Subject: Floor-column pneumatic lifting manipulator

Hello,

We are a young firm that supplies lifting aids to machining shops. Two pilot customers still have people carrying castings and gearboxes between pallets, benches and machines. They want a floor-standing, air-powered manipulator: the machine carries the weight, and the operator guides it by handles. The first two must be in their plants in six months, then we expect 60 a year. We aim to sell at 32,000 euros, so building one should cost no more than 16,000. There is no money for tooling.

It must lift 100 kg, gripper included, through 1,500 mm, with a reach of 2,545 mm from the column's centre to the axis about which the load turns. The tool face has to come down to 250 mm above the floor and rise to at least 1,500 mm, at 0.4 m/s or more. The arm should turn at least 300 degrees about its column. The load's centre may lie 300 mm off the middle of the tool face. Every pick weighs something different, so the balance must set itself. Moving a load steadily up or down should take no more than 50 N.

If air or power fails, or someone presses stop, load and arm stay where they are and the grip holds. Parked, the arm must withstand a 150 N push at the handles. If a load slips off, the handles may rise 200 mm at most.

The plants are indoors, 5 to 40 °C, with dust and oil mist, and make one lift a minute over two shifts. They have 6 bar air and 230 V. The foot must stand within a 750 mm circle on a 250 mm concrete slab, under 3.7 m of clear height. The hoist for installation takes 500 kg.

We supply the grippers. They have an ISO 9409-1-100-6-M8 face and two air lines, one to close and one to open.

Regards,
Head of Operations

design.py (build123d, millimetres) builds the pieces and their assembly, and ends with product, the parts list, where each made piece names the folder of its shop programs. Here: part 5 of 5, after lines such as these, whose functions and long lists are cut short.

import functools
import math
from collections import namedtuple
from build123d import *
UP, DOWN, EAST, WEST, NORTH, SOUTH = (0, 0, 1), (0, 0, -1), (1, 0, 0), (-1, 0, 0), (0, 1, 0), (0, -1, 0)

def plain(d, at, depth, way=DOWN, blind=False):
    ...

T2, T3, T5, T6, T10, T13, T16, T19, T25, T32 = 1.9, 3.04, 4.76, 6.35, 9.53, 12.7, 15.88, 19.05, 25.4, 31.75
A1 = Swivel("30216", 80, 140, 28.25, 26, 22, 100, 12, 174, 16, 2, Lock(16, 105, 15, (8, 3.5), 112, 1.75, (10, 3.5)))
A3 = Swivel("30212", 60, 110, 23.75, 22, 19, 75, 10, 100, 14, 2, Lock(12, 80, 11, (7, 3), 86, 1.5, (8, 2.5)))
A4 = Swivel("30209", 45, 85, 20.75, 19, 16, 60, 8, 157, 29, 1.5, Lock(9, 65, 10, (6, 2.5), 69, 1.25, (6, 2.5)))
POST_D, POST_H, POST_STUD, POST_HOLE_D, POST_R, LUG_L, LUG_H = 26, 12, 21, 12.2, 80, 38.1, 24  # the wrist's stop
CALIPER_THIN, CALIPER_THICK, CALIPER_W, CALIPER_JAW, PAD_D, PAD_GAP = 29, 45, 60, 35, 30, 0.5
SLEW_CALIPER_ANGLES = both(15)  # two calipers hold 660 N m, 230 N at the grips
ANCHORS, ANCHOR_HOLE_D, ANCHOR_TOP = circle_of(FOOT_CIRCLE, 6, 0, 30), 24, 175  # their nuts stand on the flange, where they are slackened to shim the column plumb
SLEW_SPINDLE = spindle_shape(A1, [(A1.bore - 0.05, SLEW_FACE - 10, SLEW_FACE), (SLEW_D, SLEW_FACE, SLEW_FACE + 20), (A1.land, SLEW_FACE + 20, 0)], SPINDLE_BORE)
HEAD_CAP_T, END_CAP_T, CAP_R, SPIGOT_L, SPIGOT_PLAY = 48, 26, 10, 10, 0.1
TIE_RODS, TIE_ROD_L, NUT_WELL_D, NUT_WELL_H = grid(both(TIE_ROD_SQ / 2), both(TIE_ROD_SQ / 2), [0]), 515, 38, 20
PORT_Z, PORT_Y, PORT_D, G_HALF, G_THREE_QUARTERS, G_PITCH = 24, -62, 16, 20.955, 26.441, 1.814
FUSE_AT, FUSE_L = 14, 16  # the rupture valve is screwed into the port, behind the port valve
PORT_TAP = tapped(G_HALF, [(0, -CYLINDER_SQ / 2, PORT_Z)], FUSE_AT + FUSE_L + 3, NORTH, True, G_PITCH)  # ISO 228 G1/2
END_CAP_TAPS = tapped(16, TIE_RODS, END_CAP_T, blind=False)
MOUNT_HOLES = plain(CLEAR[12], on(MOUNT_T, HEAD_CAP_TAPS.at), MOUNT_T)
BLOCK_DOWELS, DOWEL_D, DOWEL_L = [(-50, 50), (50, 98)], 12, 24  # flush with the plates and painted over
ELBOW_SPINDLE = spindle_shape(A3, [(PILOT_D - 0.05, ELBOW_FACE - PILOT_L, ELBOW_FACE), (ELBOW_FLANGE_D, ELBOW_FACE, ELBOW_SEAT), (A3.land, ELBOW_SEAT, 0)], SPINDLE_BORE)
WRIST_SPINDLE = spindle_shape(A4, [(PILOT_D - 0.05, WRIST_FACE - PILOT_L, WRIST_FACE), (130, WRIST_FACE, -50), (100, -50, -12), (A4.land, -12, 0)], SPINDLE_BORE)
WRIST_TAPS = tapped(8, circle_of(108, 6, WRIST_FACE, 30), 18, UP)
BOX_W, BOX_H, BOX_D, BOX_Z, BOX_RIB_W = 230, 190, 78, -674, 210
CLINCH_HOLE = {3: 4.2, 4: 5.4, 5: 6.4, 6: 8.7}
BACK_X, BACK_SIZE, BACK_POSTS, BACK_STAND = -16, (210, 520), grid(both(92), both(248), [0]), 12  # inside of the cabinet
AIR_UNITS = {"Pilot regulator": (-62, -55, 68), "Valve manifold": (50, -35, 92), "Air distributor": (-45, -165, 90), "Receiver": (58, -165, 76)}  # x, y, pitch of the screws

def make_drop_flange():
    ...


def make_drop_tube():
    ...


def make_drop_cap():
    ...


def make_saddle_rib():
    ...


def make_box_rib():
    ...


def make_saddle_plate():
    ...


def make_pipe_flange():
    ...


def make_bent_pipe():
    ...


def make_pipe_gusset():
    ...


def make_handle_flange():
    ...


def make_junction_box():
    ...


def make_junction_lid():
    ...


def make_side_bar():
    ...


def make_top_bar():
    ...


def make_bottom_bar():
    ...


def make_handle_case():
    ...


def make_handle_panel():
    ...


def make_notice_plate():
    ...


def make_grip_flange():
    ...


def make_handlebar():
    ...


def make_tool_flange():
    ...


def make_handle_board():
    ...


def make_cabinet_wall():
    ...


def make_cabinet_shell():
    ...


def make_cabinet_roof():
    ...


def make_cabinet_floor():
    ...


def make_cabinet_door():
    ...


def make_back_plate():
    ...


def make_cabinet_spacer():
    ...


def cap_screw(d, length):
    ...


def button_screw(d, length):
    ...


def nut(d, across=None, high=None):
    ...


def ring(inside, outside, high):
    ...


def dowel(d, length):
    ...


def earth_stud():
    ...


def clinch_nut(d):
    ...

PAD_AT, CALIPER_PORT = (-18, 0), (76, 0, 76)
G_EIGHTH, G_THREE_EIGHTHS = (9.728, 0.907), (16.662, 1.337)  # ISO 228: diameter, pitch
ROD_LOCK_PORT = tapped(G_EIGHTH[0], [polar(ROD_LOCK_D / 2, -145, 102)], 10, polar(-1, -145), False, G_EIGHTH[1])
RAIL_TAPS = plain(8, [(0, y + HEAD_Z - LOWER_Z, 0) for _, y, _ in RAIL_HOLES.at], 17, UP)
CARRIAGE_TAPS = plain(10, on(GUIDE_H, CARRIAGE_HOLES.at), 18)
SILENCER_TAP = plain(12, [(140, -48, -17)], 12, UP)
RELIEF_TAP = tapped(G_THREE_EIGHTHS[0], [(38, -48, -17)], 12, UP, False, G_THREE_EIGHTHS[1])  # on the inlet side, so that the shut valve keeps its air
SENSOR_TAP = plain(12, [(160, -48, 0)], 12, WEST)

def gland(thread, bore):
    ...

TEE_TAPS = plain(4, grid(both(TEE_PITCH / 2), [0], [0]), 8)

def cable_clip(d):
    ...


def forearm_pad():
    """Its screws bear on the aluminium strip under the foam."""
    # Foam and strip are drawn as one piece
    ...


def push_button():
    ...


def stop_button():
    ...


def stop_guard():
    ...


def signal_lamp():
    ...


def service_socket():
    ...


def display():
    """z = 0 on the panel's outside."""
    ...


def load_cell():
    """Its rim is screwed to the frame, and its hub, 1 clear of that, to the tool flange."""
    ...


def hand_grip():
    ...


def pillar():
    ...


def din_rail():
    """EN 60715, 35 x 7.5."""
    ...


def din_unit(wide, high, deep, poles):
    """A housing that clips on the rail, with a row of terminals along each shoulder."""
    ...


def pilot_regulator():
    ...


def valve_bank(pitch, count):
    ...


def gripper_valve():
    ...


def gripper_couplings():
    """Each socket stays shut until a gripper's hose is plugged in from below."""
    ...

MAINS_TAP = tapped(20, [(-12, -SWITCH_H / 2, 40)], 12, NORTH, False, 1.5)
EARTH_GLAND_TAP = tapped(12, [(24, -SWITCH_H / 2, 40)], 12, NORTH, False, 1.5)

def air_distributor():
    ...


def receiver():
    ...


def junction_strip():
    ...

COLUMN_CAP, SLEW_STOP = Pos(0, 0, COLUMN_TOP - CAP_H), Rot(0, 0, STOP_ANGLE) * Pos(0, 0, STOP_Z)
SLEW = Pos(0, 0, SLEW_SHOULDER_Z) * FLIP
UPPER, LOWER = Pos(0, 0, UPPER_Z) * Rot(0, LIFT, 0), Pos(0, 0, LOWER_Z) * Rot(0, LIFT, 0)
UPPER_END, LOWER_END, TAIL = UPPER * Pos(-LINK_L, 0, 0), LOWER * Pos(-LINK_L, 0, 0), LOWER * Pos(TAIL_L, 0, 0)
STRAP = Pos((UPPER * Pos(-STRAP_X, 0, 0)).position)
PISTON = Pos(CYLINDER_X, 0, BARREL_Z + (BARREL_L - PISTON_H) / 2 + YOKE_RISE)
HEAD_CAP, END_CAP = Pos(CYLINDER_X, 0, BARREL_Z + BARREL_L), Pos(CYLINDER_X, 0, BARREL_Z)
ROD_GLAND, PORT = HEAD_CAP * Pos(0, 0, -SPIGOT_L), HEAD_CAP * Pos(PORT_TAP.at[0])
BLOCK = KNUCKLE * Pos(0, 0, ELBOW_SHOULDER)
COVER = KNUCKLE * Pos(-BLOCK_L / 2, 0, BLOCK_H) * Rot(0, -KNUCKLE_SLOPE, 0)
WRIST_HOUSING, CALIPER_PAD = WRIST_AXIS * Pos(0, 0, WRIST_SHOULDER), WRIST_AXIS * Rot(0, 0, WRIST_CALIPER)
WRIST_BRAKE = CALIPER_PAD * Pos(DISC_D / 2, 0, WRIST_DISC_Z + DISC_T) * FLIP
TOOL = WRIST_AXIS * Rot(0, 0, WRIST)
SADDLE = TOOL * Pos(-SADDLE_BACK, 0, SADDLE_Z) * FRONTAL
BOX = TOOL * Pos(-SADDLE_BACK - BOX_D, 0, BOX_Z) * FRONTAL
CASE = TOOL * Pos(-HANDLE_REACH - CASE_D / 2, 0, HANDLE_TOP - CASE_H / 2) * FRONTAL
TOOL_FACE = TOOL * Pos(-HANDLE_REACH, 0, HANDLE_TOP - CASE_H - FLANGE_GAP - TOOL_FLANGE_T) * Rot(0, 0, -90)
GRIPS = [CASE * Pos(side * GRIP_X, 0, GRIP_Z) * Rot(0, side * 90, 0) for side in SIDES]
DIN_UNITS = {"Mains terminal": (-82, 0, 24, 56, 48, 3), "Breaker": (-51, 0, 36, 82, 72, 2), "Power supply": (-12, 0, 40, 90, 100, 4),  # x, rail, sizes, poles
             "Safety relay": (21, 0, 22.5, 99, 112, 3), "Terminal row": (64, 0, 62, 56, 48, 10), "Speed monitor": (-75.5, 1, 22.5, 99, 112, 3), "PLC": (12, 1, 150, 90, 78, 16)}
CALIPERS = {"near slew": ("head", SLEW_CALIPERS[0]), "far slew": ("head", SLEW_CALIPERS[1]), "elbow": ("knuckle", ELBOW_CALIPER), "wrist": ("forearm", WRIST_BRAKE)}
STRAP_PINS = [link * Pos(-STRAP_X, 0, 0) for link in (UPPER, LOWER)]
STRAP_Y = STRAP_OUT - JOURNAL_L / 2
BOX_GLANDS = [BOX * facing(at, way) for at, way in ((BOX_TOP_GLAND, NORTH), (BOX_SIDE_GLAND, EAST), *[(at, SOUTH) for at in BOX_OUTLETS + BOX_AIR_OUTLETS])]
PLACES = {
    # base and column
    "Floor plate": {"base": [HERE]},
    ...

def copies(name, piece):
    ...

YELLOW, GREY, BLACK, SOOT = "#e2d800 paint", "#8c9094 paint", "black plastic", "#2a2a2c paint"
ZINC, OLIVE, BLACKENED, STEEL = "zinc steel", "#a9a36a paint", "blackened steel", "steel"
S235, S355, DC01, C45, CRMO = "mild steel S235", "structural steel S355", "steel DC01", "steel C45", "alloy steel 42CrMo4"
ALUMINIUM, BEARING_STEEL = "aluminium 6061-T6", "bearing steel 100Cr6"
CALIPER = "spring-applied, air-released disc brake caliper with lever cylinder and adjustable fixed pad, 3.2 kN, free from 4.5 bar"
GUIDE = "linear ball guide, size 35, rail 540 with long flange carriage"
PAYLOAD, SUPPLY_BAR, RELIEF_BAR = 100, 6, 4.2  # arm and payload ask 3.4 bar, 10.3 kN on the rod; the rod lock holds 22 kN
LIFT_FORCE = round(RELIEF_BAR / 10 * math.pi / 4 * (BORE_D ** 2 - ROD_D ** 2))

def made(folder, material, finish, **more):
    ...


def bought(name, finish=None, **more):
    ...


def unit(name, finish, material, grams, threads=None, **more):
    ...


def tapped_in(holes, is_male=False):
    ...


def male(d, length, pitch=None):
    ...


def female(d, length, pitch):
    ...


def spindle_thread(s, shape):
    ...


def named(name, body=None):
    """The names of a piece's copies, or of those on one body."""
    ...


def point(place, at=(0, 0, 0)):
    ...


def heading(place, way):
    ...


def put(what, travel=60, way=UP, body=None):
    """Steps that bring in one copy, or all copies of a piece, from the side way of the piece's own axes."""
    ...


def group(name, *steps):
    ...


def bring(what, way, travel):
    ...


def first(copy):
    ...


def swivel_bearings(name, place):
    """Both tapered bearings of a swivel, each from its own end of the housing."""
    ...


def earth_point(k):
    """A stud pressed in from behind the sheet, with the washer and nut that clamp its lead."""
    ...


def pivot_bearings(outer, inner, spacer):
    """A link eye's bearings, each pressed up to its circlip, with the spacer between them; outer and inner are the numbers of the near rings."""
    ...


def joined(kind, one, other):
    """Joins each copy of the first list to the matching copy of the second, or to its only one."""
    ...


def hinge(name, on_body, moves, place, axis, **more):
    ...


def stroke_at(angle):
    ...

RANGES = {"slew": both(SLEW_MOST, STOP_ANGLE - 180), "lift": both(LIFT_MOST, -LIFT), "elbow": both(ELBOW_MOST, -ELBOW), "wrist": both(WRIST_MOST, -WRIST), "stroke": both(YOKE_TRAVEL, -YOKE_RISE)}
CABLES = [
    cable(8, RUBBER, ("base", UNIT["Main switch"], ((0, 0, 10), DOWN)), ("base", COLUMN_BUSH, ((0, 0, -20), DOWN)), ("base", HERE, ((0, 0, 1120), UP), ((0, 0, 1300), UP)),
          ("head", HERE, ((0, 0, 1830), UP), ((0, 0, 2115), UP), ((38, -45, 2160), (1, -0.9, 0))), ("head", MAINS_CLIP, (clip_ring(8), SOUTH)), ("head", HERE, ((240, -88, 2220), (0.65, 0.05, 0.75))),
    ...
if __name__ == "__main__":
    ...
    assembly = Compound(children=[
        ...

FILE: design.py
        *copies("Forearm pad", forearm_pad()),  # Forearm pad
        *copies("Pad screw", cap_screw(5, 10)),  # Pad screw
        *copies("Mains clip", cable_clip(8)),  # Mains clip
        *copies("Clip screw", cap_screw(5, 10)),  # Clip screw
        *copies("Drop flange", make_drop_flange()),  # Drop flange
        *copies("Drop screw", cap_screw(8, 40)),  # Drop screw
        *copies("Drop tube", make_drop_tube()),  # Drop tube
        *copies("Drop cap", make_drop_cap()),  # Drop cap
        *copies("Saddle rib", make_saddle_rib()),  # Saddle rib
        *copies("Saddle plate", make_saddle_plate()),  # Saddle plate
        *copies("Box rib", make_box_rib()),  # Box rib
        *copies("Pipe flange", make_pipe_flange()),  # Pipe flange
        *copies("Saddle screw", cap_screw(12, 25)),  # Saddle screw
        *copies("Bent pipe", make_bent_pipe()),  # Bent pipe
        *copies("Pipe gusset", make_pipe_gusset()),  # Pipe gusset
        *copies("Handle flange", make_handle_flange()),  # Handle flange
        *copies("Junction box", make_junction_box()),  # Junction box
        *copies("Junction lid", make_junction_lid()),  # Junction lid
        *copies("Box pillar", pillar()),  # Box pillar
        *copies("Box screw", button_screw(5, 10)),  # Box screw
        *copies("Box clinch nut", clinch_nut(4)),  # Box clinch nut
        *copies("Junction strip", junction_strip()),  # Junction strip
        *copies("Gripper valve", gripper_valve()),  # Gripper valve
        *copies("Unit screw", cap_screw(4, 8)),  # Unit screw
        *copies("Side bar", make_side_bar()),  # Side bar
        *copies("Top bar", make_top_bar()),  # Top bar
        *copies("Bottom bar", make_bottom_bar()),  # Bottom bar
        *copies("Handle case", make_handle_case()),  # Handle case
        *copies("Handle panel", make_handle_panel()),  # Handle panel
        *copies("Panel screw", button_screw(5, 10)),  # Panel screw
        *copies("Handle screw", cap_screw(10, 25)),  # Handle screw
        *copies("Notice plate", make_notice_plate()),  # Notice plate
        *copies("Notice screw", button_screw(4, 12)),  # Notice screw
        *copies("Grip flange", make_grip_flange()),  # Grip flange
        *copies("Handlebar", make_handlebar()),  # Handlebar
        *copies("Hand grip", hand_grip()),  # Hand grip
        *copies("Grip screw", cap_screw(6, 16)),  # Grip screw
        *copies("Load cell", load_cell()),  # Load cell
        *copies("Cell screw", cap_screw(6, 45)),  # Cell screw
        *copies("Tool flange", make_tool_flange()),  # Tool flange
        *copies("Stem dowel", dowel(8, 20)),  # Stem dowel
        *copies("Stem screw", cap_screw(8, 50)),  # Stem screw
        *copies("Handle board", make_handle_board()),  # Handle board
        *copies("Board standoff", ring(3, CLINCH_HOLE[3], 8)),  # Board standoff
        *copies("Board screw", cap_screw(3, 6)),  # Board screw
        *copies("Display", display()),  # Display
        *copies("Display standoff", ring(3, CLINCH_HOLE[3], 10)),  # Display standoff
        *copies("Display screw", cap_screw(3, 6)),  # Display screw
        *copies("Push button", push_button()),  # Push button
        *copies("Stop guard", stop_guard()),  # Stop guard
        *copies("Stop button", stop_button()),  # Stop button
        *copies("Button nut", nut(22, 25, 4)),  # Button nut
        *copies("Service socket", service_socket()),  # Service socket
        *copies("Load lamp", signal_lamp()),  # Load lamp
        *copies("Gripper couplings", gripper_couplings()),  # Gripper couplings
        *copies("Clinch nut", clinch_nut(4)),  # Clinch nut
        *copies("Clinch screw", cap_screw(4, 8)),  # Clinch screw
        *copies("Cabinet wall", make_cabinet_wall()),  # Cabinet wall
        *copies("Cabinet shell", make_cabinet_shell()),  # Cabinet shell
        *copies("Cabinet roof", make_cabinet_roof()),  # Cabinet roof
        *copies("Cabinet floor", make_cabinet_floor()),  # Cabinet floor
        *copies("Cabinet door", make_cabinet_door()),  # Cabinet door
        *copies("Door nut", clinch_nut(5)),  # Door nut
        *copies("Door screw", button_screw(5, 10)),  # Door screw
        *copies("Door lamp", signal_lamp()),  # Door lamp
        *copies("Lamp nut", nut(16, 20, 6)),  # Lamp nut
        *copies("Cabinet spacer", make_cabinet_spacer()),  # Cabinet spacer
        *copies("Cabinet screw", cap_screw(8, 35)),  # Cabinet screw
        *copies("Plate standoff", ring(6, CLINCH_HOLE[6], BACK_STAND)),  # Plate standoff
        *copies("Back plate", make_back_plate()),  # Back plate
        *copies("Plate screw", cap_screw(6, 12)),  # Plate screw
        *copies("Earth stud", earth_stud()),  # Earth stud
        *copies("Earth washer", ring(4.3, 9, 0.8)),  # Earth washer
        *copies("Earth nut", nut(4)),  # Earth nut
        *copies("DIN rail", din_rail()),  # DIN rail
        *copies("DIN screw", cap_screw(4, 6)),  # DIN screw
        *copies("Mains terminal", din_unit(*DIN_UNITS["Mains terminal"][2:])),  # Mains terminal
        *copies("Breaker", din_unit(*DIN_UNITS["Breaker"][2:])),  # Breaker
        *copies("Power supply", din_unit(*DIN_UNITS["Power supply"][2:])),  # Power supply
        *copies("Safety relay", din_unit(*DIN_UNITS["Safety relay"][2:])),  # Safety relay
        *copies("Terminal row", din_unit(*DIN_UNITS["Terminal row"][2:])),  # Terminal row
        *copies("Speed monitor", din_unit(*DIN_UNITS["Speed monitor"][2:])),  # Speed monitor
        *copies("PLC", din_unit(*DIN_UNITS["PLC"][2:])),  # PLC
        *copies("Pilot regulator", pilot_regulator()),  # Pilot regulator
        *copies("Valve manifold", valve_bank(AIR_UNITS["Valve manifold"][2], 3)),  # Valve manifold
        *copies("Air distributor", air_distributor()),  # Air distributor
        *copies("Receiver", receiver()),  # Receiver
        *copies("Conduit gland", gland(25, 17)),  # Conduit gland
        *copies("Conduit nut", nut(25, 30, 5)),  # Conduit nut
        *copies("Large gland", gland(20, 12.5)),  # Large gland
        *copies("Large gland nut", nut(20, 24, 5)),  # Large gland nut
        *copies("Small gland", gland(12, 7)),  # Small gland
        *copies("Small gland nut", nut(12, 16, 5)),  # Small gland nut
    ])

    # Socket screws are class 12.9, and those in swivels, pivots, stops, piston, load cell and tool flange go in with threadlocker, which no join names
    # Of the anchors only what stands above the floor is drawn
    pieces = {
        "Floor plate": made("floor_plate", S235, YELLOW),
        "Base rim": made("base_rim", S235, YELLOW),
        "Base web": made("base_web", S235, YELLOW),
        "Base top": made("base_top", S235, YELLOW),
        "Anchor tube": made("anchor_tube", S235, YELLOW),
        "Anchor stud": unit("resin anchor stud M20 x 350, class 8.8, set 175 deep in the floor", ZINC, "bolt steel 23MnB4", 430, male(20, ANCHOR_TOP)),
        "Anchor washer": bought("ISO7089 M20"),
        "Anchor nut": bought("ISO4032 M20"),
        "Mains inlet": unit("mains connector 230 V 10 A, 2 poles and earth, M20 panel thread", BLACK, "PA6", 40, male(20, 9, 1.5)),
        "Earth terminal": bought("ISO4762 M6x10"),
        "Air plug": unit("quick coupling plug, 10 mm bore, for 16 x 11 air hose", "brass", "brass C360", 70),
        "Foot flange": made("foot_flange", S235, YELLOW),
        "Column": made("column", S235, YELLOW),
        "Foot rib": made("foot_rib", S235, YELLOW),
        "Column cap": made("column_cap", S355, YELLOW),
        "Cap plug": unit("ribbed rubber plug for a 25 mm hole", "black rubber", "rubber NBR", 4),
        "Service channel": made("service_channel", S235, YELLOW),
        "Main switch": unit("enclosed main switch, lockable, 2 poles with 4 A fuses, 230 V 16 A, with cord grip", "light grey plastic", "PC-ABS V0", 420, tapped_in(MAINS_TAP) + tapped_in(EARTH_GLAND_TAP)),
        "Air service unit": unit("lockable venting shut-off valve and 5 um filter regulator with gauge and drain, G1/2, 10 bar", "dark grey paint", ALUMINIUM, 700),
        "Foot washer": bought("ISO7089 M16"),
        "Foot bolt": bought("ISO4017 M16x40"),
        "Slew housing": made("slew_housing", S355, GREY),
        "Housing screw": bought("ISO4762 M16x45"),
        "Stop seat": made("stop_seat", S355, GREY),
        "Stop arm": made("stop_arm", S355, GREY),
        "Slew buffer": unit("urethane buffer 50 x 30, 90 Shore A, 110 J, M10 stud", "black rubber", "TPU", 105, male(10, 10)),
        "Stop screw": bought("ISO4762 M16x60"),
        "Grease nipple": unit("grease nipple DIN 71412 M6", ZINC, C45, 3, male(6, 5)),
        "Slew disc": made("slew_disc", S355, ZINC),
        "Slew disc screw": bought("ISO4762 M6x20", BLACKENED),
        "Slew cup": unit(f"tapered roller bearing {A1.name}", STEEL, BEARING_STEEL, 560),
        "Slew cone": unit(f"tapered roller bearing {A1.name}", STEEL, BEARING_STEEL, 1040),
        "Slew seal": unit(f"radial lip seal DIN 3760 {A1.land} x {A1.outside} x {A1.seal}", "black rubber", "rubber NBR", 96),
        "Slew tab washer": unit(f"tab washer MB {A1.lock.size}", STEEL, DC01, 46),
        "Slew nut": unit(f"slotted lock nut KM {A1.lock.size}, M{A1.bore} x {A1.pitch}", STEEL, C45, 400, female(A1.bore, A1.lock.high, A1.pitch)),
        "Slew spindle": made("slew_spindle", CRMO, STEEL, threads=spindle_thread(A1, SLEW_SPINDLE)),
        "Slew sleeve": made("slew_sleeve", C45, STEEL),
        "Head floor": made("head_floor", S235, YELLOW),
        "Head side": made("head_side", S235, YELLOW),
        "Cylinder plate": made("cylinder_plate", S235, YELLOW),
        "Buffer tie": made("buffer_tie", S235, YELLOW),
        "Front tie": made("front_tie", S235, YELLOW),
        "Slew wedge": made("slew_wedge", S355, YELLOW),
        "Floor screw": bought("ISO4762 M16x45"),
        "Lift buffer": unit("urethane buffer 75 x 30, 90 Shore A, 245 J and 33 kN at 15 mm, M12 stud", "black rubber", "TPU", 250, male(12, 18)),
        "Rear wall": made("rear_wall", S235, YELLOW),
        "Wall screw": bought("ISO4762 M8x25"),
        "Front cover": made("front_cover", DC01, YELLOW),
        "Front screw": bought("ISO7380 M5x12", BLACKENED),
        "Head lid": made("head_lid", DC01, YELLOW),
        "Lid screw": bought("ISO4762 M6x12", BLACKENED),
        "Window cover": made("window_cover", DC01, YELLOW),
        "Window screw": bought("ISO7380 M8x16", BLACKENED),
        "Earth screw": bought("ISO4762 M8x12", BLACKENED),
        "Hose grommet": unit("rubber cable bush for a 44 mm hole", "black rubber", "rubber EPDM", 20),
        "Levelling plate": made("levelling_plate", S235, OLIVE),
        "Jack lug": made("jack_lug", S235, ZINC),
        "Lug screw": bought("ISO4762 M12x40", BLACKENED),
        "Jack nut": bought("ISO4035 M12"),
        "Jack screw": bought("ISO4762 M12x50"),
        "Caliper": unit(CALIPER, GREY, "aluminium 6061-T6", 1700),
        "Brake pad": unit(CALIPER, "dark grey plastic", "phenolic laminate", 90),
        "Caliper screw": bought("ISO4762 M8x100"),
        "Caliper nut": bought("ISO4032 M8"),
        "Barrel": made("barrel", "stainless steel 304", "stainless steel"),
        "Head cap": made("head_cap", ALUMINIUM, SOOT),
        "End cap": made("end_cap", ALUMINIUM, SOOT, threads=tapped_in(END_CAP_TAPS)),
        "Cap ring": bought("ORING 194x3.5", material="rubber NBR"),
        "Tie rod": bought(f"ROD M16x{TIE_ROD_L}", BLACKENED),
        "Tie nut": bought("ISO4032 M16"),
        "Breather": unit("flush breather filter G3/4 with a 9 mm orifice", "brass", "brass C360", 40, male(G_THREE_QUARTERS, 12, G_PITCH)),
        "Rod gland": made("rod_gland", "phosphor bronze", "bronze"),
        "Gland ring": bought("ORING 56x2.5", material="rubber NBR"),
        "Rod ring": unit("low-friction pneumatic rod U-cup 1 1/2 x 1 3/4 x 3/16", "black rubber", "rubber NBR", 2),
        "Rod wiper": unit("rod wiper 38.1 x 46 x 6", "black rubber", "rubber NBR", 4),
        "Rod lock": unit("spring-applied, air-released rod lock for a 38.1 rod, holds and brakes 22 kN both ways, free from 4 bar, with manual release", SOOT, ALUMINIUM, 11900, tapped_in(ROD_LOCK_PORT)),
        "Lock screw": bought("ISO4762 M10x130"),
        "Quick exhaust": unit("quick exhaust valve G1/8 for 4 mm tube, with silencer", "aluminium", ALUMINIUM, 18, male(G_EIGHTH[0], 8, G_EIGHTH[1])),
        "Mount screw": bought("ISO4762 M12x40"),
        "Piston": made("piston", ALUMINIUM, "aluminium"),
        "Piston seal": unit("low-friction pneumatic U-cup 200 x 185 x 10", "black rubber", "rubber NBR", 40),
        "Seat ring": bought("ORING 21x2.5", material="rubber NBR"),
        "Guide band": unit("PTFE guide strip 12 x 1.5, cut to length", "brown plastic", "PTFE", 45, flexible=True),
        "Piston rod": made("piston_rod", "hardened shaft steel", "chrome"),
        "Piston screw": bought("ISO4762 M20x40"),
        "Clevis": made("clevis", C45, ZINC),
        "Clevis stud": bought("ROD M20x55"),
        "Clevis pin": made("clevis_pin", CRMO, STEEL),
        "Yoke": made("yoke", "wear steel 450 HB", BLACKENED),
        "Striker": made("striker", S355, ZINC),
        "Striker screw": bought("ISO10642 M8x16"),
        "Yoke plate": made("yoke_plate", S235, ZINC),
        "Yoke screw": bought("ISO4762 M12x30"),
        "Guide rail": unit(GUIDE, STEEL, BEARING_STEEL, 3420, tapped_in(RAIL_TAPS)),
        "Guide carriage": unit(GUIDE, STEEL, BEARING_STEEL, 2060, tapped_in(CARRIAGE_TAPS)),
        "Rail screw": bought("ISO4762 M8x25"),
        "Carriage screw": bought("ISO4762 M10x35"),
        "Stroke sensor": unit("magnetostrictive position sensor, two channels, 400 mm, 1 ms, 24 V 2 W", "aluminium", ALUMINIUM, 750),
        "Sensor screw": bought("ISO4762 M4x12"),
        "Magnet arm": made("magnet_arm", ALUMINIUM, "aluminium"),
        "Position magnet": unit("floating position magnet 28 x 22 x 10", BLACK, "PA6", 15),
        "Magnet screw": bought("ISO4762 M4x16", "stainless steel"),
        "Rupture valve": unit("screw-in hose rupture valve G1/2 for air, shuts at 1200 Nl/min, resets through a bleed", "brass", "brass C360", 30, male(G_HALF, FUSE_L, G_PITCH)),
        "Port valve": unit("air-piloted 2/2 blocking valve G1/2, spring-closed, tight both ways, with manual lowering screw, 10 bar", "white paint", ALUMINIUM, 620, tapped_in(PORT_TAP._replace(at=[(0, 0, 0)], depth=12), True) + tapped_in(SILENCER_TAP) + tapped_in(RELIEF_TAP) + tapped_in(SENSOR_TAP)),
        "Relief valve": unit(f"safety relief valve G3/8, sealed at {RELIEF_BAR} bar, 2000 Nl/min", SOOT, ALUMINIUM, 45, male(RELIEF_TAP.d, 10, RELIEF_TAP.pitch)),
        "Silencer": unit("exhaust silencer M12", BLACK, "HDPE", 8, male(12, 10)),
        "Pressure sensor": unit("pressure transducer 0 to 10 bar, 24 V, 4 to 20 mA, with a switching output of 0.25 A", "stainless steel", "stainless steel 304", 70, male(12, 10)),
        "Main regulator": unit("air-piloted high-relief precision regulator G1/2, 10 bar, with a check valve in its inlet", "#c3d0d4 paint", ALUMINIUM, 850),
        "Regulator screw": bought("ISO4762 M6x20", BLACKENED),
        "Upper tube": made("upper_tube", S355, YELLOW),
        "Lower tube": made("lower_tube", S355, YELLOW),
        "Crush tube": made("crush_tube", S235, YELLOW),
        "Link eye": made("link_eye", S355, YELLOW),
        "Lever boss": made("lever_boss", S355, YELLOW),
        "Lever cheek": made("lever_cheek", S355, YELLOW),
        "Link bush": unit("rubber cable bush for a 40 mm hole", "black rubber", "rubber EPDM", 6),
        "Pivot circlip": unit("internal circlip DIN 472 72 x 2.5", BLACKENED, "spring steel", 20, flexible=True),
        "Pivot outer ring": unit("double-row ball bearing 3207-2RS C3", STEEL, BEARING_STEEL, 260),
        "Pivot inner ring": unit("double-row ball bearing 3207-2RS C3", STEEL, BEARING_STEEL, 180),
        "Inner spacer": made("inner_spacer", C45, STEEL),
        "Head spacer": made("head_spacer", C45, ZINC),
        "Elbow spacer": made("elbow_spacer", C45, ZINC),
        "Roller spacer": made("roller_spacer", C45, ZINC),
        "Head pin": made("head_pin", CRMO, STEEL),
        "Elbow pin": made("elbow_pin", CRMO, STEEL),
        "Roller pin": made("roller_pin", CRMO, STEEL),
        "Track roller": unit("yoke track roller NUTR 35, 35 x 72 x 29", STEEL, BEARING_STEEL, 630),
        "End washer": made("end_washer", S235, ZINC),
        "Pin screw": bought("ISO4762 M12x25"),
        "Strap": made("strap", S235, ZINC),
        "Strap bush": unit("sintered bronze bush 20 x 25 x 10", "bronze", "sintered bronze", 12),
        "Strap sleeve": made("strap_sleeve", C45, STEEL),
        "Strap washer": made("strap_washer", S235, ZINC),
        "Strap bolt": bought("ISO4762 M12x130"),
        "Strap nut": bought("ISO7040 M12"),
        "Clevis pin screw": bought("ISO4762 M12x20"),
        "Elbow block": made("elbow_block", S355, YELLOW),
        "Elbow plate": made("elbow_plate", S355, YELLOW),
        "Gland plate": made("gland_plate", S355, YELLOW),
        "Block screw": bought("ISO4762 M12x25", BLACKENED),
        "Block dowel": bought(f"ISO2338 {DOWEL_D}x{DOWEL_L}", YELLOW),
        "Stop bar": made("stop_bar", S235, YELLOW),
        "Elbow wedge": made("elbow_wedge", S235, YELLOW),
        "Buffer": unit("urethane buffer 40 x 30, 90 Shore A, 70 J, M10 stud", "black rubber", "TPU", 70, male(10, 10)),
        "Bar screw": bought("ISO4762 M10x25", BLACKENED),
        "Elbow cover": made("elbow_cover", DC01, YELLOW),
        "Cover screw": bought("ISO7380 M5x10", BLACKENED),
        "Tube grommet": unit("rubber cable bush for a 16 mm hole", "black rubber", "rubber EPDM", 2),
        "Brake tee": unit("push-in junction block, three ports for 4 mm tube", "aluminium", ALUMINIUM, 25, tapped_in(TEE_TAPS)),
        "Tee screw": bought("ISO7380 M4x8", BLACKENED),
        "Caliper bracket": made("caliper_bracket", S235, GREY),
        "Bracket screw": bought("ISO4762 M8x20"),
        "Elbow cup": unit(f"tapered roller bearing {A3.name}", STEEL, BEARING_STEEL, 308),
        "Elbow cone": unit(f"tapered roller bearing {A3.name}", STEEL, BEARING_STEEL, 572),
        "Elbow seal": unit(f"radial lip seal DIN 3760 {A3.land} x {A3.outside} x {A3.seal}", "black rubber", "rubber NBR", 53),
        "Elbow tab washer": unit(f"tab washer MB {A3.lock.size}", STEEL, DC01, 25),
        "Elbow nut": unit(f"slotted lock nut KM {A3.lock.size}, M{A3.bore} x {A3.pitch}", STEEL, C45, 170, female(A3.bore, A3.lock.high, A3.pitch)),
        "Elbow spindle": made("elbow_spindle", CRMO, STEEL, threads=spindle_thread(A3, ELBOW_SPINDLE)),
        "Elbow sleeve": made("elbow_sleeve", C45, STEEL),
        "Elbow disc": made("elbow_disc", S355, ZINC),
        "Elbow disc screw": bought("ISO4762 M8x20", BLACKENED),
        "Forearm tube": made("forearm_tube", S355, YELLOW),
        "Forearm cap": made("forearm_cap", S235, YELLOW),
        "Forearm flange": made("forearm_flange", S355, YELLOW),
        "Forearm gusset": made("forearm_gusset", S235, YELLOW),
        "Forearm screw": bought("ISO4762 M16x35"),
        "Wrist housing": made("wrist_housing", S355, YELLOW),
        "Caliper pad": made("caliper_pad", S235, YELLOW),
        "Wrist circlip": unit("internal circlip DIN 472 85 x 3", BLACKENED, "spring steel", 33, flexible=True),
        "Wrist cup": unit(f"tapered roller bearing {A4.name}", STEEL, BEARING_STEEL, 168),
        "Wrist cone": unit(f"tapered roller bearing {A4.name}", STEEL, BEARING_STEEL, 312),
        "Wrist seal": unit(f"radial lip seal DIN 3760 {A4.land} x {A4.outside} x {A4.seal}", "black rubber", "rubber NBR", 29),
        "Wrist tab washer": unit(f"tab washer MB {A4.lock.size}", STEEL, DC01, 15),
        "Wrist nut": unit(f"slotted lock nut KM {A4.lock.size}, M{A4.bore} x {A4.pitch}", STEEL, C45, 120, female(A4.bore, A4.lock.high, A4.pitch)),
        "Wrist spindle": made("wrist_spindle", CRMO, STEEL, threads=spindle_thread(A4, WRIST_SPINDLE)),
        "Hub key": unit("parallel key DIN 6885 B 14 x 9, cut to 25", STEEL, C45, 25),
        "Disc hub": made("disc_hub", C45, STEEL),
        "Wrist disc": made("wrist_disc", S355, ZINC),
        "Wrist disc screw": bought("ISO4762 M6x16", BLACKENED),
        "Stop lug": made("stop_lug", S355, YELLOW),
        "Stop post": unit("urethane-sleeved stop pin 26 x 12, M12 class 10.9", GREY, CRMO, 50, male(12, POST_STUD)),
        "Stop nut": bought("ISO4032 M12"),
        "Forearm bush": unit("rubber cable bush for a 32 mm hole, with ways for 16 and 4 mm", "black rubber", "rubber EPDM", 7),
        "Conduit grommet": unit("rubber cable bush for a 25 mm hole", "black rubber", "rubber EPDM", 3),
        "Conduit clip": unit("rubber-lined steel conduit clip 16", "blackened steel", DC01, 14),
        "Tube clip": unit("cable clip 4", BLACK, "PA6", 1),
        "Forearm pad": unit("foam impact pad 238 x 64 x 25 on an aluminium strip, with two sunk holes for M5", "black rubber", "TPU", 190),
        "Pad screw": bought("ISO4762 M5x10", BLACKENED),
        "Mains clip": unit("cable clip 8", BLACK, "PA6", 2),
        "Clip screw": bought("ISO4762 M5x10", BLACKENED),
        "Drop flange": made("drop_flange", S355, YELLOW),
        "Drop screw": bought("ISO4762 M8x40"),
        "Drop tube": made("drop_tube", S235, YELLOW),
        "Drop cap": made("drop_cap", S235, YELLOW),
        "Saddle rib": made("saddle_rib", S355, YELLOW),
        "Saddle plate": made("saddle_plate", S235, YELLOW),
        "Box rib": made("box_rib", S235, YELLOW),
        "Pipe flange": made("pipe_flange", S355, YELLOW),
        "Saddle screw": bought("ISO4762 M12x25", BLACKENED),
        "Bent pipe": made("bent_pipe", S235, YELLOW),
        "Pipe gusset": made("pipe_gusset", S235, YELLOW),
        "Handle flange": made("handle_flange", S235, YELLOW),
        "Junction box": made("junction_box", DC01, YELLOW),
        "Junction lid": made("junction_lid", DC01, YELLOW),
        "Box pillar": unit("hexagon spacer M5 x 76, male and female", ZINC, C45, 48, male(5, 9) + tapped_in(plain(5, [(0, 0, BOX_D - T2)], 12))),
        "Box screw": bought("ISO7380 M5x10", BLACKENED),
        "Box clinch nut": bought("CLINCH M4"),
        "Junction strip": unit("terminal strip, 12 poles, 24 V 10 A", "light grey plastic", "PA6", 30),
        "Gripper valve": unit("5/2 solenoid valve on its base, bistable, with silenced exhausts and a check valve in its inlet, 24 V 1.5 W", "aluminium", ALUMINIUM, 220),
        "Unit screw": bought("ISO4762 M4x8"),
        "Side bar": made("side_bar", S235, YELLOW),
        "Top bar": made("top_bar", S235, YELLOW),
        "Bottom bar": made("bottom_bar", S235, YELLOW),
        "Handle case": made("handle_case", DC01, YELLOW),
        "Handle panel": made("handle_panel", DC01, YELLOW),
        "Panel screw": bought("ISO7380 M5x10", BLACKENED),
        "Handle screw": bought("ISO4762 M10x25"),
        "Notice plate": made("notice_plate", DC01, YELLOW),
        "Notice screw": bought("ISO7380 M4x12", BLACKENED),
        "Grip flange": made("grip_flange", S235, YELLOW),
        "Handlebar": made("handlebar", S235, YELLOW),
        "Hand grip": unit("rubber grip 34 x 145 for 25.4 tube", "black rubber", "rubber EPDM", 75),
        "Grip screw": bought("ISO4762 M6x16"),
        "Load cell": unit("flange load cell 500 kg, moment-compensated to 400 N m, with overload stop, 350 ohm bridge, 2 mV/V", STEEL, CRMO, 1600),
        "Cell screw": bought("ISO4762 M6x45"),
        "Tool flange": made("tool_flange", C45, BLACKENED),
        "Stem dowel": bought("ISO2338 8x20"),
        "Stem screw": bought("ISO4762 M8x50"),
        "Handle board": made("handle_board", "FR4", "green plastic"),
        "Board standoff": bought("STANDOFF M3x8"),
        "Board screw": bought("ISO4762 M3x6"),
        "Display": unit("graphic LCD module 240 x 64, blue backlight, serial, 5 V 0.6 W", "#3a30e8 plastic", "glass", 150),
        "Display standoff": bought("STANDOFF M3x10", YELLOW),
        "Display screw": bought("ISO4762 M3x6"),
        "Push button": unit("metal push button 22 mm, 24 V 2 A", "stainless steel", "stainless steel 304", 28, male(22, 18, 1)),
        "Stop guard": unit("clear low collar 54 x 14 for a 22 mm emergency stop", "clear", "PC", 9),
        "Stop button": unit("emergency stop switch 22 mm, 2 NC and 1 NO, 24 V 3 A", "#a8283c plastic", "PA6", 55, male(22, 18, 1)),
        "Button nut": unit("panel nut M22 x 1", ZINC, "brass C360", 5, female(22, 4, 1)),
        "Service socket": unit("USB panel socket, push-in, 5 V", BLACK, "PA6", 6),
        "Load lamp": unit("LED signal lamp M16, white, 24 V 0.5 W", "white plastic", "PC", 10, male(16, 12, 1.5)),
        "Gripper couplings": unit("twin self-sealing quick coupling, 2.7 mm bore, on a mounting block, for 4 mm tube", "aluminium", ALUMINIUM, 150),
        "Clinch nut": bought("CLINCH M4"),
        "Clinch screw": bought("ISO4762 M4x8"),
        "Cabinet wall": made("cabinet_wall", DC01, YELLOW),
        "Cabinet shell": made("cabinet_shell", DC01, YELLOW),
        "Cabinet roof": made("cabinet_roof", DC01, YELLOW),
        "Cabinet floor": made("cabinet_floor", DC01, YELLOW),
        "Cabinet door": made("cabinet_door", DC01, YELLOW),
        "Door nut": bought("CLINCH M5"),
        "Door screw": bought("ISO7380 M5x10", BLACKENED),
        "Door lamp": unit("LED signal lamp M16, red, 24 V 0.5 W", "#a83c1e plastic", "PC", 10, male(16, 12, 1.5)),
        "Lamp nut": unit("panel nut M16 x 1.5", BLACK, "PA6", 1, female(16, 6, 1.5)),
        "Cabinet spacer": made("cabinet_spacer", S235, ZINC),
        "Cabinet screw": bought("ISO4762 M8x35"),
        "Plate standoff": bought("STANDOFF M6x12"),
        "Back plate": made("back_plate", DC01, ZINC),
        "Plate screw": bought("ISO4762 M6x12"),
        "Earth stud": bought("STUD M4x10", YELLOW),
        "Earth washer": bought("ISO7089 M4"),
        "Earth nut": bought("ISO4032 M4"),
        "DIN rail": unit("DIN rail 35 x 7.5, 196 long", ZINC, DC01, 65),
        "DIN screw": bought("ISO4762 M4x6"),
        "Mains terminal": unit("covered rail terminal block for L, N and earth, 230 V 24 A, with end plates and rail clip", "orange plastic", "PC-ABS V0", 45),
        "Breaker": unit("circuit breaker, 2 poles, 230 V 2 A, with rail clip", "white plastic", "PC-ABS V0", 220),
        "Power supply": unit("rail power supply 230 V to 24 V 2.5 A, 60 W, with rail clip", "#3c5a8c plastic", "PC-ABS V0", 330),
        "Safety relay": unit("safety relay 24 V 2 W, two channels, monitored reset, 3 NO contacts of 6 A, with rail clip", "yellow plastic", "PC-ABS V0", 190),
        "Terminal row": unit("rail terminal block, 10 poles, for 24 V, with rail clip", "light grey plastic", "PC-ABS V0", 110),
        "Speed monitor": unit("safe speed and acceleration monitor 24 V 3 W, two channels, 2 NO contacts, 10 ms, with rail clip", "yellow plastic", "PC-ABS V0", 180),
        "PLC": unit("PLC 24 V 6 W, 8 inputs, 8 outputs of 0.5 A, two analogue inputs and one analogue output, RS-485, with rail clip", "dark grey plastic", "PC-ABS V0", 450),
        "Pilot regulator": unit("electro-pneumatic regulator 0 to 5 bar, exhausting without power, with a check valve in its inlet, 24 V 3 W, 4 to 20 mA", "white paint", ALUMINIUM, 350),
        "Valve manifold": unit("manifold of three normally closed 3/2 solenoid valves with silencers, 24 V 1.5 W each", "aluminium", ALUMINIUM, 520),
        "Air distributor": unit("air distributor block, 5 ports, with pressure switch 24 V, 10 bar", "aluminium", ALUMINIUM, 420),
        "Receiver": unit("air receiver 0.35 l with inlet check valve and vent screw, 16 bar", "stainless steel", "stainless steel 304", 550),
        "Conduit gland": unit("conduit gland M25 x 1.5", BLACK, "PA6", 16, male(25, 9, 1.5)),
        "Conduit nut": unit("gland nut M25 x 1.5", BLACK, "PA6", 3, female(25, 5, 1.5)),
        "Large gland": unit("cable gland M20 x 1.5", BLACK, "PA6", 10, male(20, 9, 1.5)),
        "Large gland nut": unit("gland nut M20 x 1.5", BLACK, "PA6", 2, female(20, 5, 1.5)),
        "Small gland": unit("cable gland M12 x 1.5", BLACK, "PA6", 4, male(12, 9, 1.5)),
        "Small gland nut": unit("gland nut M12 x 1.5", BLACK, "PA6", 1, female(12, 5, 1.5)),
    }

    joins = [  # MAG fillet welds on the structure, TIG on the sheet metal
        *joined("weld", ["Base rim-1", *named("Base web"), *named("Anchor tube")], "Floor plate-1"), *joined("weld", ["Base top-1", *named("Base web")], "Base rim-1"),
        *joined("weld", ["Foot flange-1", "Column cap-1", "Service channel-1", *named("Foot rib")], "Column-1"), *joined("weld", named("Foot rib"), "Foot flange-1"),
        *[join for side in named("Head side") for join in joined("weld", ["Head floor-1", "Cylinder plate-1", "Front tie-1", *named("Buffer tie")], side)],
        *joined("weld", ["Stop arm-1", "Slew wedge-1", "Elbow wedge-1", "Stop lug-1"], ["Stop seat-1", "Cylinder plate-1", "Stop bar-1", "Wrist housing-1"]),
        *joined("weld", named("Crush tube"), ["Upper tube-1", "Lower tube-1"]), *joined("weld", named("Link eye"), ["Upper tube-1", "Upper tube-1", "Lower tube-1"]),
        *joined("weld", named("Lever cheek"), "Lower tube-1"), *joined("weld", named("Lever cheek"), "Lever boss-1"),
        *joined("weld", ["Forearm flange-1", "Forearm cap-1", "Wrist housing-1", "Caliper pad-1", *named("Forearm gusset")], "Forearm tube-1"), *joined("weld", named("Forearm gusset"), "Forearm flange-1"),
        *joined("weld", ["Drop flange-1", "Drop cap-1", *named("Saddle rib"), *named("Box rib")], "Drop tube-1"), *joined("weld", named("Saddle rib"), "Saddle plate-1"),
        *joined("weld", ["Pipe flange-1", "Pipe gusset-1", "Handle flange-1"], "Bent pipe-1"), *joined("weld", "Pipe gusset-1", "Pipe flange-1"),
        *joined("weld", named("Side bar"), "Top bar-1"), *joined("weld", named("Side bar"), "Bottom bar-1"), *joined("weld", named("Handlebar"), named("Grip flange")),
        *joined("weld", ["Cabinet wall-1", "Cabinet roof-1", "Cabinet floor-1"], "Cabinet shell-1"), *joined("weld", ["Cabinet roof-1", "Cabinet floor-1"], "Cabinet wall-1"),
        *[join for name, housing in (("Slew", "Slew housing-1"), ("Elbow", "Elbow block-1"), ("Wrist", "Wrist housing-1")) for join in joined("press", named(f"{name} cup") + named(f"{name} seal"), housing)],
        *joined("press", named("Pivot outer ring"), ["Link eye-1", "Link eye-2", "Lever boss-1", "Link eye-3"]), *joined("press", named("Strap bush"), named("Strap")),
        *joined("press", "Rod gland-1", "Head cap-1"), *joined("press", "Rod wiper-1", "Rod gland-1"), *joined("press", named("Earth stud"), ["Back plate-1", "Cabinet floor-1", "Cabinet door-1", "Junction box-1"]),
        *joined("press", named("Block dowel"), "Elbow block-1"), *joined("press", "Stem dowel-1", "Tool flange-1"),
        # Rings, piston seal, grips and grommets hold by their own stretch or squeeze, and socket and plug by their ribs
        *joined("press", [*named("Cap ring"), "Piston seal-1"], ["End cap-1", "Head cap-1", "Piston-1"]), *joined("press", named("Hand grip"), named("Handlebar")),
        *joined("press", named("Hose grommet"), named("Head side")), *joined("press", "Tube grommet-1", "Elbow cover-1"), *joined("press", "Service socket-1", "Handle panel-1"),
        *joined("press", named("Forearm bush"), "Forearm tube-1"), *joined("press", "Link bush-1", "Lower tube-1"), *joined("press", named("Conduit grommet"), ["Slew spindle-1", "Column-1"]), *joined("press", "Cap plug-1", "Column cap-1"),
        *joined("press", named("Door nut"), ["Cabinet wall-1", "Cabinet shell-1"]), *joined("press", named("Plate standoff"), "Cabinet shell-1"), *joined("press", named("Box clinch nut"), "Junction box-1"),
        *joined("press", named("Board standoff"), "Handle case-1"), *joined("press", named("Display standoff"), "Handle panel-1"), *joined("press", named("Clinch nut"), ["Handle case-1", "Cabinet floor-1"]),
        *joined("snap", named("Pivot circlip"), ["Link eye-1", "Link eye-2", "Lever boss-1", "Link eye-3"]), *joined("snap", named("Wrist circlip"), "Wrist housing-1"),
        *[[f"{name}-1", f"DIN rail-{row + 1}", "clamp"] for name, (_, row, *_) in DIN_UNITS.items()],
    ]

    order = [
        *group("base", first("Floor plate-1"), put("Base rim", 100), put("Base web", 100, NORTH), put("Anchor tube", 100), put("Base top")),
        *first("@base"), *put("Anchor stud", 180),
        *group("column", first("Foot flange-1"), put("Column"), put("Foot rib", 150, EAST), put("Column cap"), put("Service channel", 40, SOUTH)),
        *bring("column", UP, 80), *put("Foot washer", 20), *put("Foot bolt", 50), *put("Anchor washer", 55), *put("Anchor nut", 55),
        *put("Conduit grommet", 40, body="base"), *put("Earth terminal-1", 15), *put("Main switch", 20), *put("Air service unit", 20), *put("Unit screw", 12, body="base"), *put("Mains inlet", 15), *put("Small gland", 15, body="base"),

        *group("slew unit", first("Slew housing-1"), swivel_bearings("Slew", SLEW), put("Slew seal-1", 50), put("Slew seal-2", 50, DOWN), put("Grease nipple", 20, body="base"), put("Slew disc"), put("Slew disc screw", 30),
               put("Slew spindle", 240, DOWN), put("Slew sleeve"), put("Slew tab washer", 40), put("Slew nut", 40)),
        *group("slew stop", first("Stop seat-1"), put("Stop arm", 20), put("Slew buffer", 15)),
        *bring("slew unit", UP, 60), *put("Housing screw", 240), *bring("slew stop", heading(SLEW_STOP, EAST), 120), *put("Stop screw", 240), *put("Cap plug", 15),
        *group("head frame", first("Head floor-1"), put("Head side-1", 40), put("Cylinder plate", 250, NORTH), put("Slew wedge", 20), bring(named("Buffer tie"), NORTH, 250),
               put("Front tie", 250, NORTH), put("Head side-2", 40, DOWN)),
        *bring("head frame", UP, 60), *put("Floor screw", 50), *put("Lift buffer", 22), *put("Conduit grommet", 25, body="head"), *put("Earth terminal-2", 15),
        *put("Mains clip", 10), *put("Conduit clip", 10, body="head"), *put("Clip screw", 15, body="head"),
        *[{"put": [f"Caliper-{k + 1}", f"Brake pad-{k + 1}"], "path": [point(Rot(0, 0, angle), (45, 0, 0)), [0, 0, -88], [0, math.copysign(13, angle), 0], [450, 0, 0]]} for k, angle in enumerate(SLEW_CALIPER_ANGLES)],
        *[{"put": [f"Caliper screw-{k}"], "path": [[0, 0, -105], [-105, -390, 0]]} for k in (3, 4, 1, 2)],
        *group("gland", first("Rod gland-1"), put("Gland ring", 40), put("Rod ring", 50), put("Rod wiper", 10)),
        *group("piston", first("Piston-1"), put("Piston seal", 20), put("Guide band", 25, DOWN), put("Seat ring", 10), put("Piston rod", 10), put("Piston screw", 50)),
        *group("head cap", first("Head cap-1"), bring("gland", DOWN, 70), put("Cap ring-2", 15)),
        *group("cylinder", first("End cap-1"), put("Cap ring-1", 15), put("Breather", 15), put("Barrel", 20), bring("piston", UP, 175), bring("head cap", UP, 440),
               put("Tie rod", 510), put("Tie nut", 25), put("Rod lock", 420), put("Lock screw", 145), put("Clevis stud", 40), put("Clevis", 35)),
        *bring("cylinder", DOWN, 520), *[{"put": [copy], "path": [[0, 0, 45], [-70, 0, 0], [0, 2 * y, 0]]} for copy, (_, y, _) in zip(named("Mount screw")[:2], MOUNT_HOLES.at)],
        *bring(named("Mount screw")[2:], UP, 45), *put("Quick exhaust", 12),
        *put("Rupture valve", 35), *put("Port valve", 20, SOUTH), *put("Relief valve", 15), *put("Silencer", 15), *put("Pressure sensor", 15), *put("Main regulator", 20), *put("Regulator screw", 25),
        *group("lower link", first("Lower tube-1"), put("Crush tube-2", 80), put("Link eye-3", 20, WEST), put("Lever cheek-1", 20), put("Lever cheek-2", 20, DOWN), put("Lever boss", 125), pivot_bearings(5, 3, 2), pivot_bearings(7, 7, 4),
               put("Track roller", 90, EAST), bring(named("Roller spacer"), UP, 70), put("Roller pin", 115), put("End washer", 10, body="lower link"), put("Pin screw", 30, body="lower link")),
        *group("upper link", first("Upper tube-1"), put("Crush tube-1", 80), put("Link eye-1", 20, WEST), put("Link eye-2", 20, WEST), pivot_bearings(1, 1, 1), pivot_bearings(3, 5, 3)),
        *bring("lower link", WEST, 520), *bring("upper link", WEST, 180), *bring(named("Head spacer"), WEST, 150),
        *put("Levelling plate-1", 20), *put("Levelling plate-2", 20, DOWN), *put("Head pin", 320), *put("End washer", 10, body="head"), *put("Pin screw", 30, body="head"),
        *put("Jack lug", 20), *put("Lug screw", 45), *put("Jack nut", 8), *put("Jack screw", 55),
        *group("yoke", first("Yoke-1"), put("Yoke plate", 20), put("Yoke screw", 45), put("Striker", 10), put("Striker screw", 20), put("Magnet arm", 10, DOWN), put("Position magnet", 10, DOWN), put("Magnet screw", 20)),
        *group("guide", first("Rear wall-1"), bring(["Guide rail-1", "Guide carriage-1"], WEST, 20), put("Rail screw", 30), put("Stroke sensor", 20), put("Sensor screw", 15), bring("yoke", WEST, 20), put("Carriage screw", 40)),
        *bring("guide", EAST, 270), *put("Wall screw", 35), *put("Clevis pin", 72, DOWN), *put("Strap washer", 8, body="yoke"), *put("Clevis pin screw", 24),
        *bring(["Front cover-1"], heading(UPPER, WEST), 1500), *put("Front screw", 20), *put("Link bush", 10), *put("Conduit clip", 10, body="lower link"), *put("Clip screw", 15, body="lower link"),
        *put("Strap sleeve", 15), *[step for k, way in ((1, SOUTH), (2, NORTH)) for step in group(f"strap {k}", first(f"Strap-{k}"), bring(named("Strap bush")[2 * k - 2:2 * k], way, 15)) + bring(f"strap {k}", way, 20)],
        *put("Strap washer", 10, body="upper link"), *put("Strap washer", 10, body="lower link"), *put("Strap bolt", 135), *put("Strap nut", 25),
        *group("elbow spindle", first("Elbow spindle-1"), put("Elbow disc", 180), put("Elbow disc screw", 25)),
        *group("elbow stop", first("Stop bar-1"), put("Elbow wedge", 20, DOWN), put("Buffer", 15)),
        *group("elbow", first("Elbow block-1"), swivel_bearings("Elbow", BLOCK), put("Elbow seal-1", 50), put("Elbow seal-2", 50, DOWN), bring("elbow spindle", DOWN, 160), put("Elbow sleeve"), put("Elbow tab washer", 40), put("Elbow nut", 40),
               put("Grease nipple", 20, body="knuckle"), put("Caliper bracket", 20, WEST), put("Bracket screw", 25),
               bring(["Caliper-3", "Brake pad-3"], WEST, 90), put("Caliper screw", 105, body="knuckle"), put("Caliper nut", 15, body="knuckle"),
               put("Block dowel", 20), put("Gland plate", 20, DOWN), put("Conduit gland-3", 15), bring(named("Block screw")[6:], NORTH, 30), bring("elbow stop", SOUTH, 20), bring(named("Bar screw")[2:], NORTH, 30), put("Elbow pin", 20),
               bring(named("End washer", "knuckle")[1::2], NORTH, 10), bring(named("Pin screw", "knuckle")[1::2], NORTH, 30), bring(named("Elbow spacer")[1::2], SOUTH, 150)),
        # With its far plate, the elbow slides its pins through both eyes; the near plate closes the fork
        *bring("elbow", NORTH, 160), *bring(named("Elbow spacer")[::2], SOUTH, 20), *put("Elbow plate", 20), *bring(named("Block screw")[:6], SOUTH, 30), *bring(named("Bar screw")[:2], SOUTH, 30),
        *bring(named("End washer", "knuckle")[::2], SOUTH, 10), *bring(named("Pin screw", "knuckle")[::2], SOUTH, 30),
        *group("forearm", first("Forearm tube-1"), put("Wrist housing", 30, WEST), put("Forearm flange", 20), put("Forearm gusset", 20, EAST), put("Forearm cap", 10), put("Caliper pad", 10), put("Stop lug", 10, EAST),
               put("Wrist circlip", 40), swivel_bearings("Wrist", WRIST_HOUSING), put("Wrist seal-1", 50), put("Wrist spindle", 230, DOWN),
               [{"put": ["Hub key-1"], "path": [point(Rot(TOOL.orientation), (8, 0, 0)), [0, 0, 50]]}], put("Wrist seal-2", 50, DOWN), put("Disc hub", 60),
               group("wrist disc", first("Wrist disc-1"), put("Stop post", 25), put("Stop nut", 20)), bring("wrist disc", UP, 50), put("Wrist disc screw", 20), put("Wrist tab washer", 30), put("Wrist nut", 30),
               bring(["Caliper-4", "Brake pad-4"], heading(WRIST_BRAKE, EAST), 45), put("Caliper screw", 105, body="forearm"), put("Caliper nut", 15, body="forearm"),
               put("Forearm bush", 25), put("Tube clip", 10), put("Clip screw", 15, body="forearm"), put("Forearm pad", 10), put("Pad screw", 45), put("Grease nipple", 20, body="forearm")),
        *bring("forearm", DOWN, 30), *put("Forearm screw", 40),
        *group("drop tube", first("Drop tube-1"), put("Drop flange", 20), put("Drop cap", 10, DOWN), put("Saddle rib", 40, WEST), put("Box rib", 40, WEST), put("Saddle plate", 20)),
        *bring("drop tube", DOWN, 20), *[{"put": [copy], "path": [[0, 0, -45], point(Rot(TOOL.orientation), (2 * x, 2 * y, 0))]} for copy, (x, y, _) in zip(named("Drop screw"), WRIST_TAPS.at)],
        *put("Conduit clip", 10, body="drop arm"), *put("Clip screw", 15, body="drop arm"),
        *group("junction box", first("Junction box-1"), put("Box clinch nut", 10), earth_point(4), put("Conduit gland-2", 15), put("Conduit nut-2", 12),
               *[put(copy, 15) for copy in named("Small gland", "drop arm")[:len(BOX_GLANDS)]], put("Small gland nut-7", 12), put("Small gland nut-8", 12),
               [{"put": [copy], "path": [[0, 0, 12], point(Rot(BOX.orientation), (0, 0, 90))]} for copy in named("Small gland nut", "drop arm")[:1:-1]], put("Junction strip", 90), put("Gripper valve", 90), put("Unit screw", 15, body="drop arm")),
        *bring("junction box", heading(BOX, UP), 20), *put("Box pillar", 90),
        *group("junction lid", first("Junction lid-1"), *[put(copy, 35) for copy in named("Push button")[2:]], *[put(copy, 35) for copy in named("Button nut")[3:]]),
        *bring("junction lid", heading(BOX, UP), 35), *put("Box screw", 15),
        *group("bent pipe", first("Bent pipe-1"), put("Pipe flange", 20, DOWN), put("Pipe gusset", 30, NORTH), put("Handle flange", 20, DOWN)),
        *bring("bent pipe", heading(SADDLE, UP), 20), *put("Saddle screw", 30),
        *group("handle frame", first("Bottom bar-1"), put("Side bar-1", 20, WEST), put("Top bar", 20, EAST), put("Side bar-2", 20, EAST), bring(["Load cell-1"], heading(CASE, UP), 160), put("Cell screw", 50)),
        *[step for k in (1, 2) for step in group(f"handlebar {k}", first(f"Grip flange-{k}"), put(f"Handlebar-{k}", 20))],
        *group("tool flange", first("Tool flange-1"), put("Stem dowel", 15)),
        *group("handle box", first("Handle case-1"), put("Clinch nut", 10, body="drop arm"), put("Board standoff", 15, DOWN), put("Handle board", 160), put("Board screw", 10), bring("handle frame", heading(CASE, UP), 160),
               bring("tool flange", DOWN, 40), [{"put": [copy], "path": [[0, 0, 65], point(Rot(CASE.orientation), (0, 0, 120))]} for copy in named("Stem screw")],
               *[bring(f"handlebar {k + 1}", heading(at, UP), 20) for k, at in enumerate(GRIPS)], put("Grip screw", 20), put("Hand grip", 160), put("Gripper couplings", 10), put("Clinch screw", 12, body="drop arm")),
        *bring("handle box", DOWN, 20), *put("Handle screw", 30), *put("Notice plate", 10), *put("Notice screw", 15), *put("Load lamp", 35), *[step for copy in named("Small gland")[-2:] for step in put(copy, 15)],
        *group("panel", first("Handle panel-1"), put("Display standoff", 15, DOWN), put("Display", 20, DOWN), put("Display screw", 10), put("Stop guard", 10), put("Stop button", 80), put("Service socket", 25),
               *[put(copy, 35) for copy in named("Push button")[:2]], *[put(copy, 50) for copy in named("Button nut")[:3]]),
        *bring("panel", heading(CASE, UP), 50), *put("Panel screw", 15),
        *group("elbow cover", first("Elbow cover-1"), put("Tube grommet", 10), put("Brake tee", 10, DOWN), put("Tee screw", 12)), *bring("elbow cover", heading(COVER, UP), 30), *put("Cover screw", 15),
        *put("Hose grommet", 25), *put("Earth screw", 15), *put("Head lid", 40), *put("Lid screw", 15),
        *group("back plate", first("Back plate-1"), earth_point(1), put("DIN rail", 10), put("DIN screw", 10), *[put(name, 200, EAST) for name in DIN_UNITS], *[put(f"{name}-1", 20) for name in AIR_UNITS], put("Unit screw", 12, body="head")),
        *group("cabinet wall", first("Cabinet wall-1"), bring(named("Door nut")[:3], EAST, 20)),
        *group("cabinet", first("Cabinet shell-1"), bring(named("Door nut")[3:], EAST, 20), put("Plate standoff", 20, DOWN), put("Cabinet floor", 20, DOWN), earth_point(2), put("Clinch nut", 10, body="head"), put("Cabinet roof", 20), bring("cabinet wall", NORTH, 40),
               put("Conduit gland-1", 15), put("Conduit nut-1", 12), put("Large gland", 15), put("Large gland nut-1", 12), put("Large gland nut-2", 12),
               put("Small gland", 15, body="head"), bring(named("Small gland nut", "head")[:-1], UP, 12),
               [{"put": [copy], "path": [[0, -60, 0], [-220, 0, 0]]} for copy in ("Large gland nut-3", named("Small gland nut", "head")[-1])]),
        *put("Cabinet spacer", 10), *bring("cabinet", SOUTH, 40), *[{"put": [copy], "path": [[0, -130, 0], [-330, 0, 0]]} for copy in named("Cabinet screw")],
        *bring("back plate", WEST, 330), *put("Plate screw", 15), *bring(["Receiver-2"], WEST, 220), *put("Clinch screw", 12, body="head"),
        *group("door", first("Cabinet door-1"), earth_point(3), put("Door lamp", 35), put("Lamp nut", 35)), *bring("door", WEST, 35), *put("Door screw", 15),
        *put("Window cover", 10, DOWN), *put("Window screw", 20), *bring(["Air plug-1"], UP, 30),
    ]

    bodies = {body: [copy for name in PLACES for copy in named(name, body)] for body in dict.fromkeys(body for carriers in PLACES.values() for body in carriers)}
    product = {
        "name": "Floor-column pneumatic lifting manipulator",
        "yearly": 60,
        "pieces": pieces,
        "bodies": bodies,
        "joins": joins,
        "joints": [  # slew, elbow and wrist swing by hand; their calipers are drawn free, with the air on
            hinge("slew", "base", "head", SLEW, UP, range=RANGES["slew"], holds_by="hand"),
            {"name": "stroke", "type": "slide", "on": "head", "moves": "yoke", "at": point(PISTON), "axis": list(UP), "range": RANGES["stroke"]},
            hinge("lift", "head", "lower link", LOWER, NORTH, range=RANGES["lift"]),
            hinge("upper pivot", "head", "upper link", UPPER, NORTH, range=RANGES["lift"]),
            hinge("knuckle pivot", "lower link", "knuckle", LOWER_END, SOUTH, range=RANGES["lift"]),
            *[hinge(strap, "upper link", strap, STRAP * Pos(0, side * STRAP_Y, 0), SOUTH, range=RANGES["lift"]) for strap, side in (("near strap", -1), ("far strap", 1))],
            hinge("elbow", "knuckle", "forearm", BLOCK, UP, range=RANGES["elbow"], holds_by="hand"),
            hinge("wrist", "forearm", "drop arm", WRIST_HOUSING, UP, range=RANGES["wrist"], holds_by="hand"),
            *[{"name": f"{axis} brake", "type": "slide", "on": carrier, "moves": f"{axis} pad", "at": point(at, (*PAD_AT, 25)), "axis": heading(at, DOWN), "range": [0, PAD_GAP]}
              for axis, (carrier, at) in CALIPERS.items()],
        ],
        "loops": [
            {"between": ["upper link", "knuckle"], "at": point(UPPER_END), "axis": list(NORTH)},
            *[{"between": [strap, "lower link"], "at": point(STRAP_PINS[1], (0, side * STRAP_Y, 0)), "axis": list(NORTH)} for strap, side in (("near strap", -1), ("far strap", 1))],
            {"between": ["yoke", "lower link"], "type": "slot", "along": list(EAST), "at": point(TAIL), "axis": list(NORTH)},
        ],
        "stops": [
            *[{"joint": "slew", "at": end, "between": ["Slew wedge-1", buffer]} for end, buffer in zip(RANGES["slew"], named("Slew buffer")[::-1])],
            *[{"joint": "elbow", "at": end, "between": ["Forearm tube-1", buffer]} for end, buffer in zip(RANGES["elbow"], named("Buffer")[::-1])],
            *[{"joint": "wrist", "at": end, "between": ["Stop post-1", "Stop lug-1"]} for end in RANGES["wrist"]],
            *[{"joint": "stroke", "at": end, "between": pair} for end, *pair in zip(RANGES["stroke"], named("Striker"), named("Lift buffer"))],
        ],
        "drives": [
            {"joint": "stroke", "by": ["Barrel-1", "Piston-1"], "rated": LIFT_FORCE, "peak": LIFT_FORCE, "speed": 115, "brake": True},  # the relief valve sets the force; the brake is the rod lock
            *[{"joint": f"{axis} brake", "by": [f"Caliper-{k + 1}", f"Brake pad-{k + 1}"], "rated": 3200, "peak": 3200, "speed": 5} for k, axis in enumerate(CALIPERS)],
        ],
        "tools": [{"on": "Tool flange-1", "at": point(TOOL_FACE), "payload_kg": PAYLOAD}],
        "carries": [{"on": ["Tool flange-1"], "newtons": round(PAYLOAD * 9.81)}],
        "cables": CABLES,
        "order": order,
        "show": [
            {"move": {"stroke": stroke_at(-24)}, "seconds": 1},
            {"move": {"stroke": stroke_at(26), "elbow": -45}, "seconds": 1.6},
            {"move": {"slew": -75, "elbow": -110, "wrist": 80}, "seconds": 1.8},
            {"move": {"stroke": stroke_at(-15)}, "seconds": 1},
            {"move": {"slew": 0, "stroke": 0, "elbow": 0, "wrist": 0}, "seconds": 1.8},
        ],
        "stands": False,
        "mounted": ["Floor plate-1", *named("Anchor stud")],
        "spec": {
            "grams": 630000,
            "volts": 230, "watts": 60,
            "flows": [{"of": "air", "bar": SUPPLY_BAR, "in": point(PORT, (0, 25, 0)), "out": point(HEAD_CAP, (0, PORT_Y, 2 - SPIGOT_L)), "bore": 10}],
            "mates": [["Tool flange-1", "PCD 100"]],
            "loads": [{"on": "Tool flange-1", "newtons": round(PAYLOAD * 9.81), "way": list(DOWN)}, {"in": "Barrel-1", "bar": SUPPLY_BAR}],
        },
    }
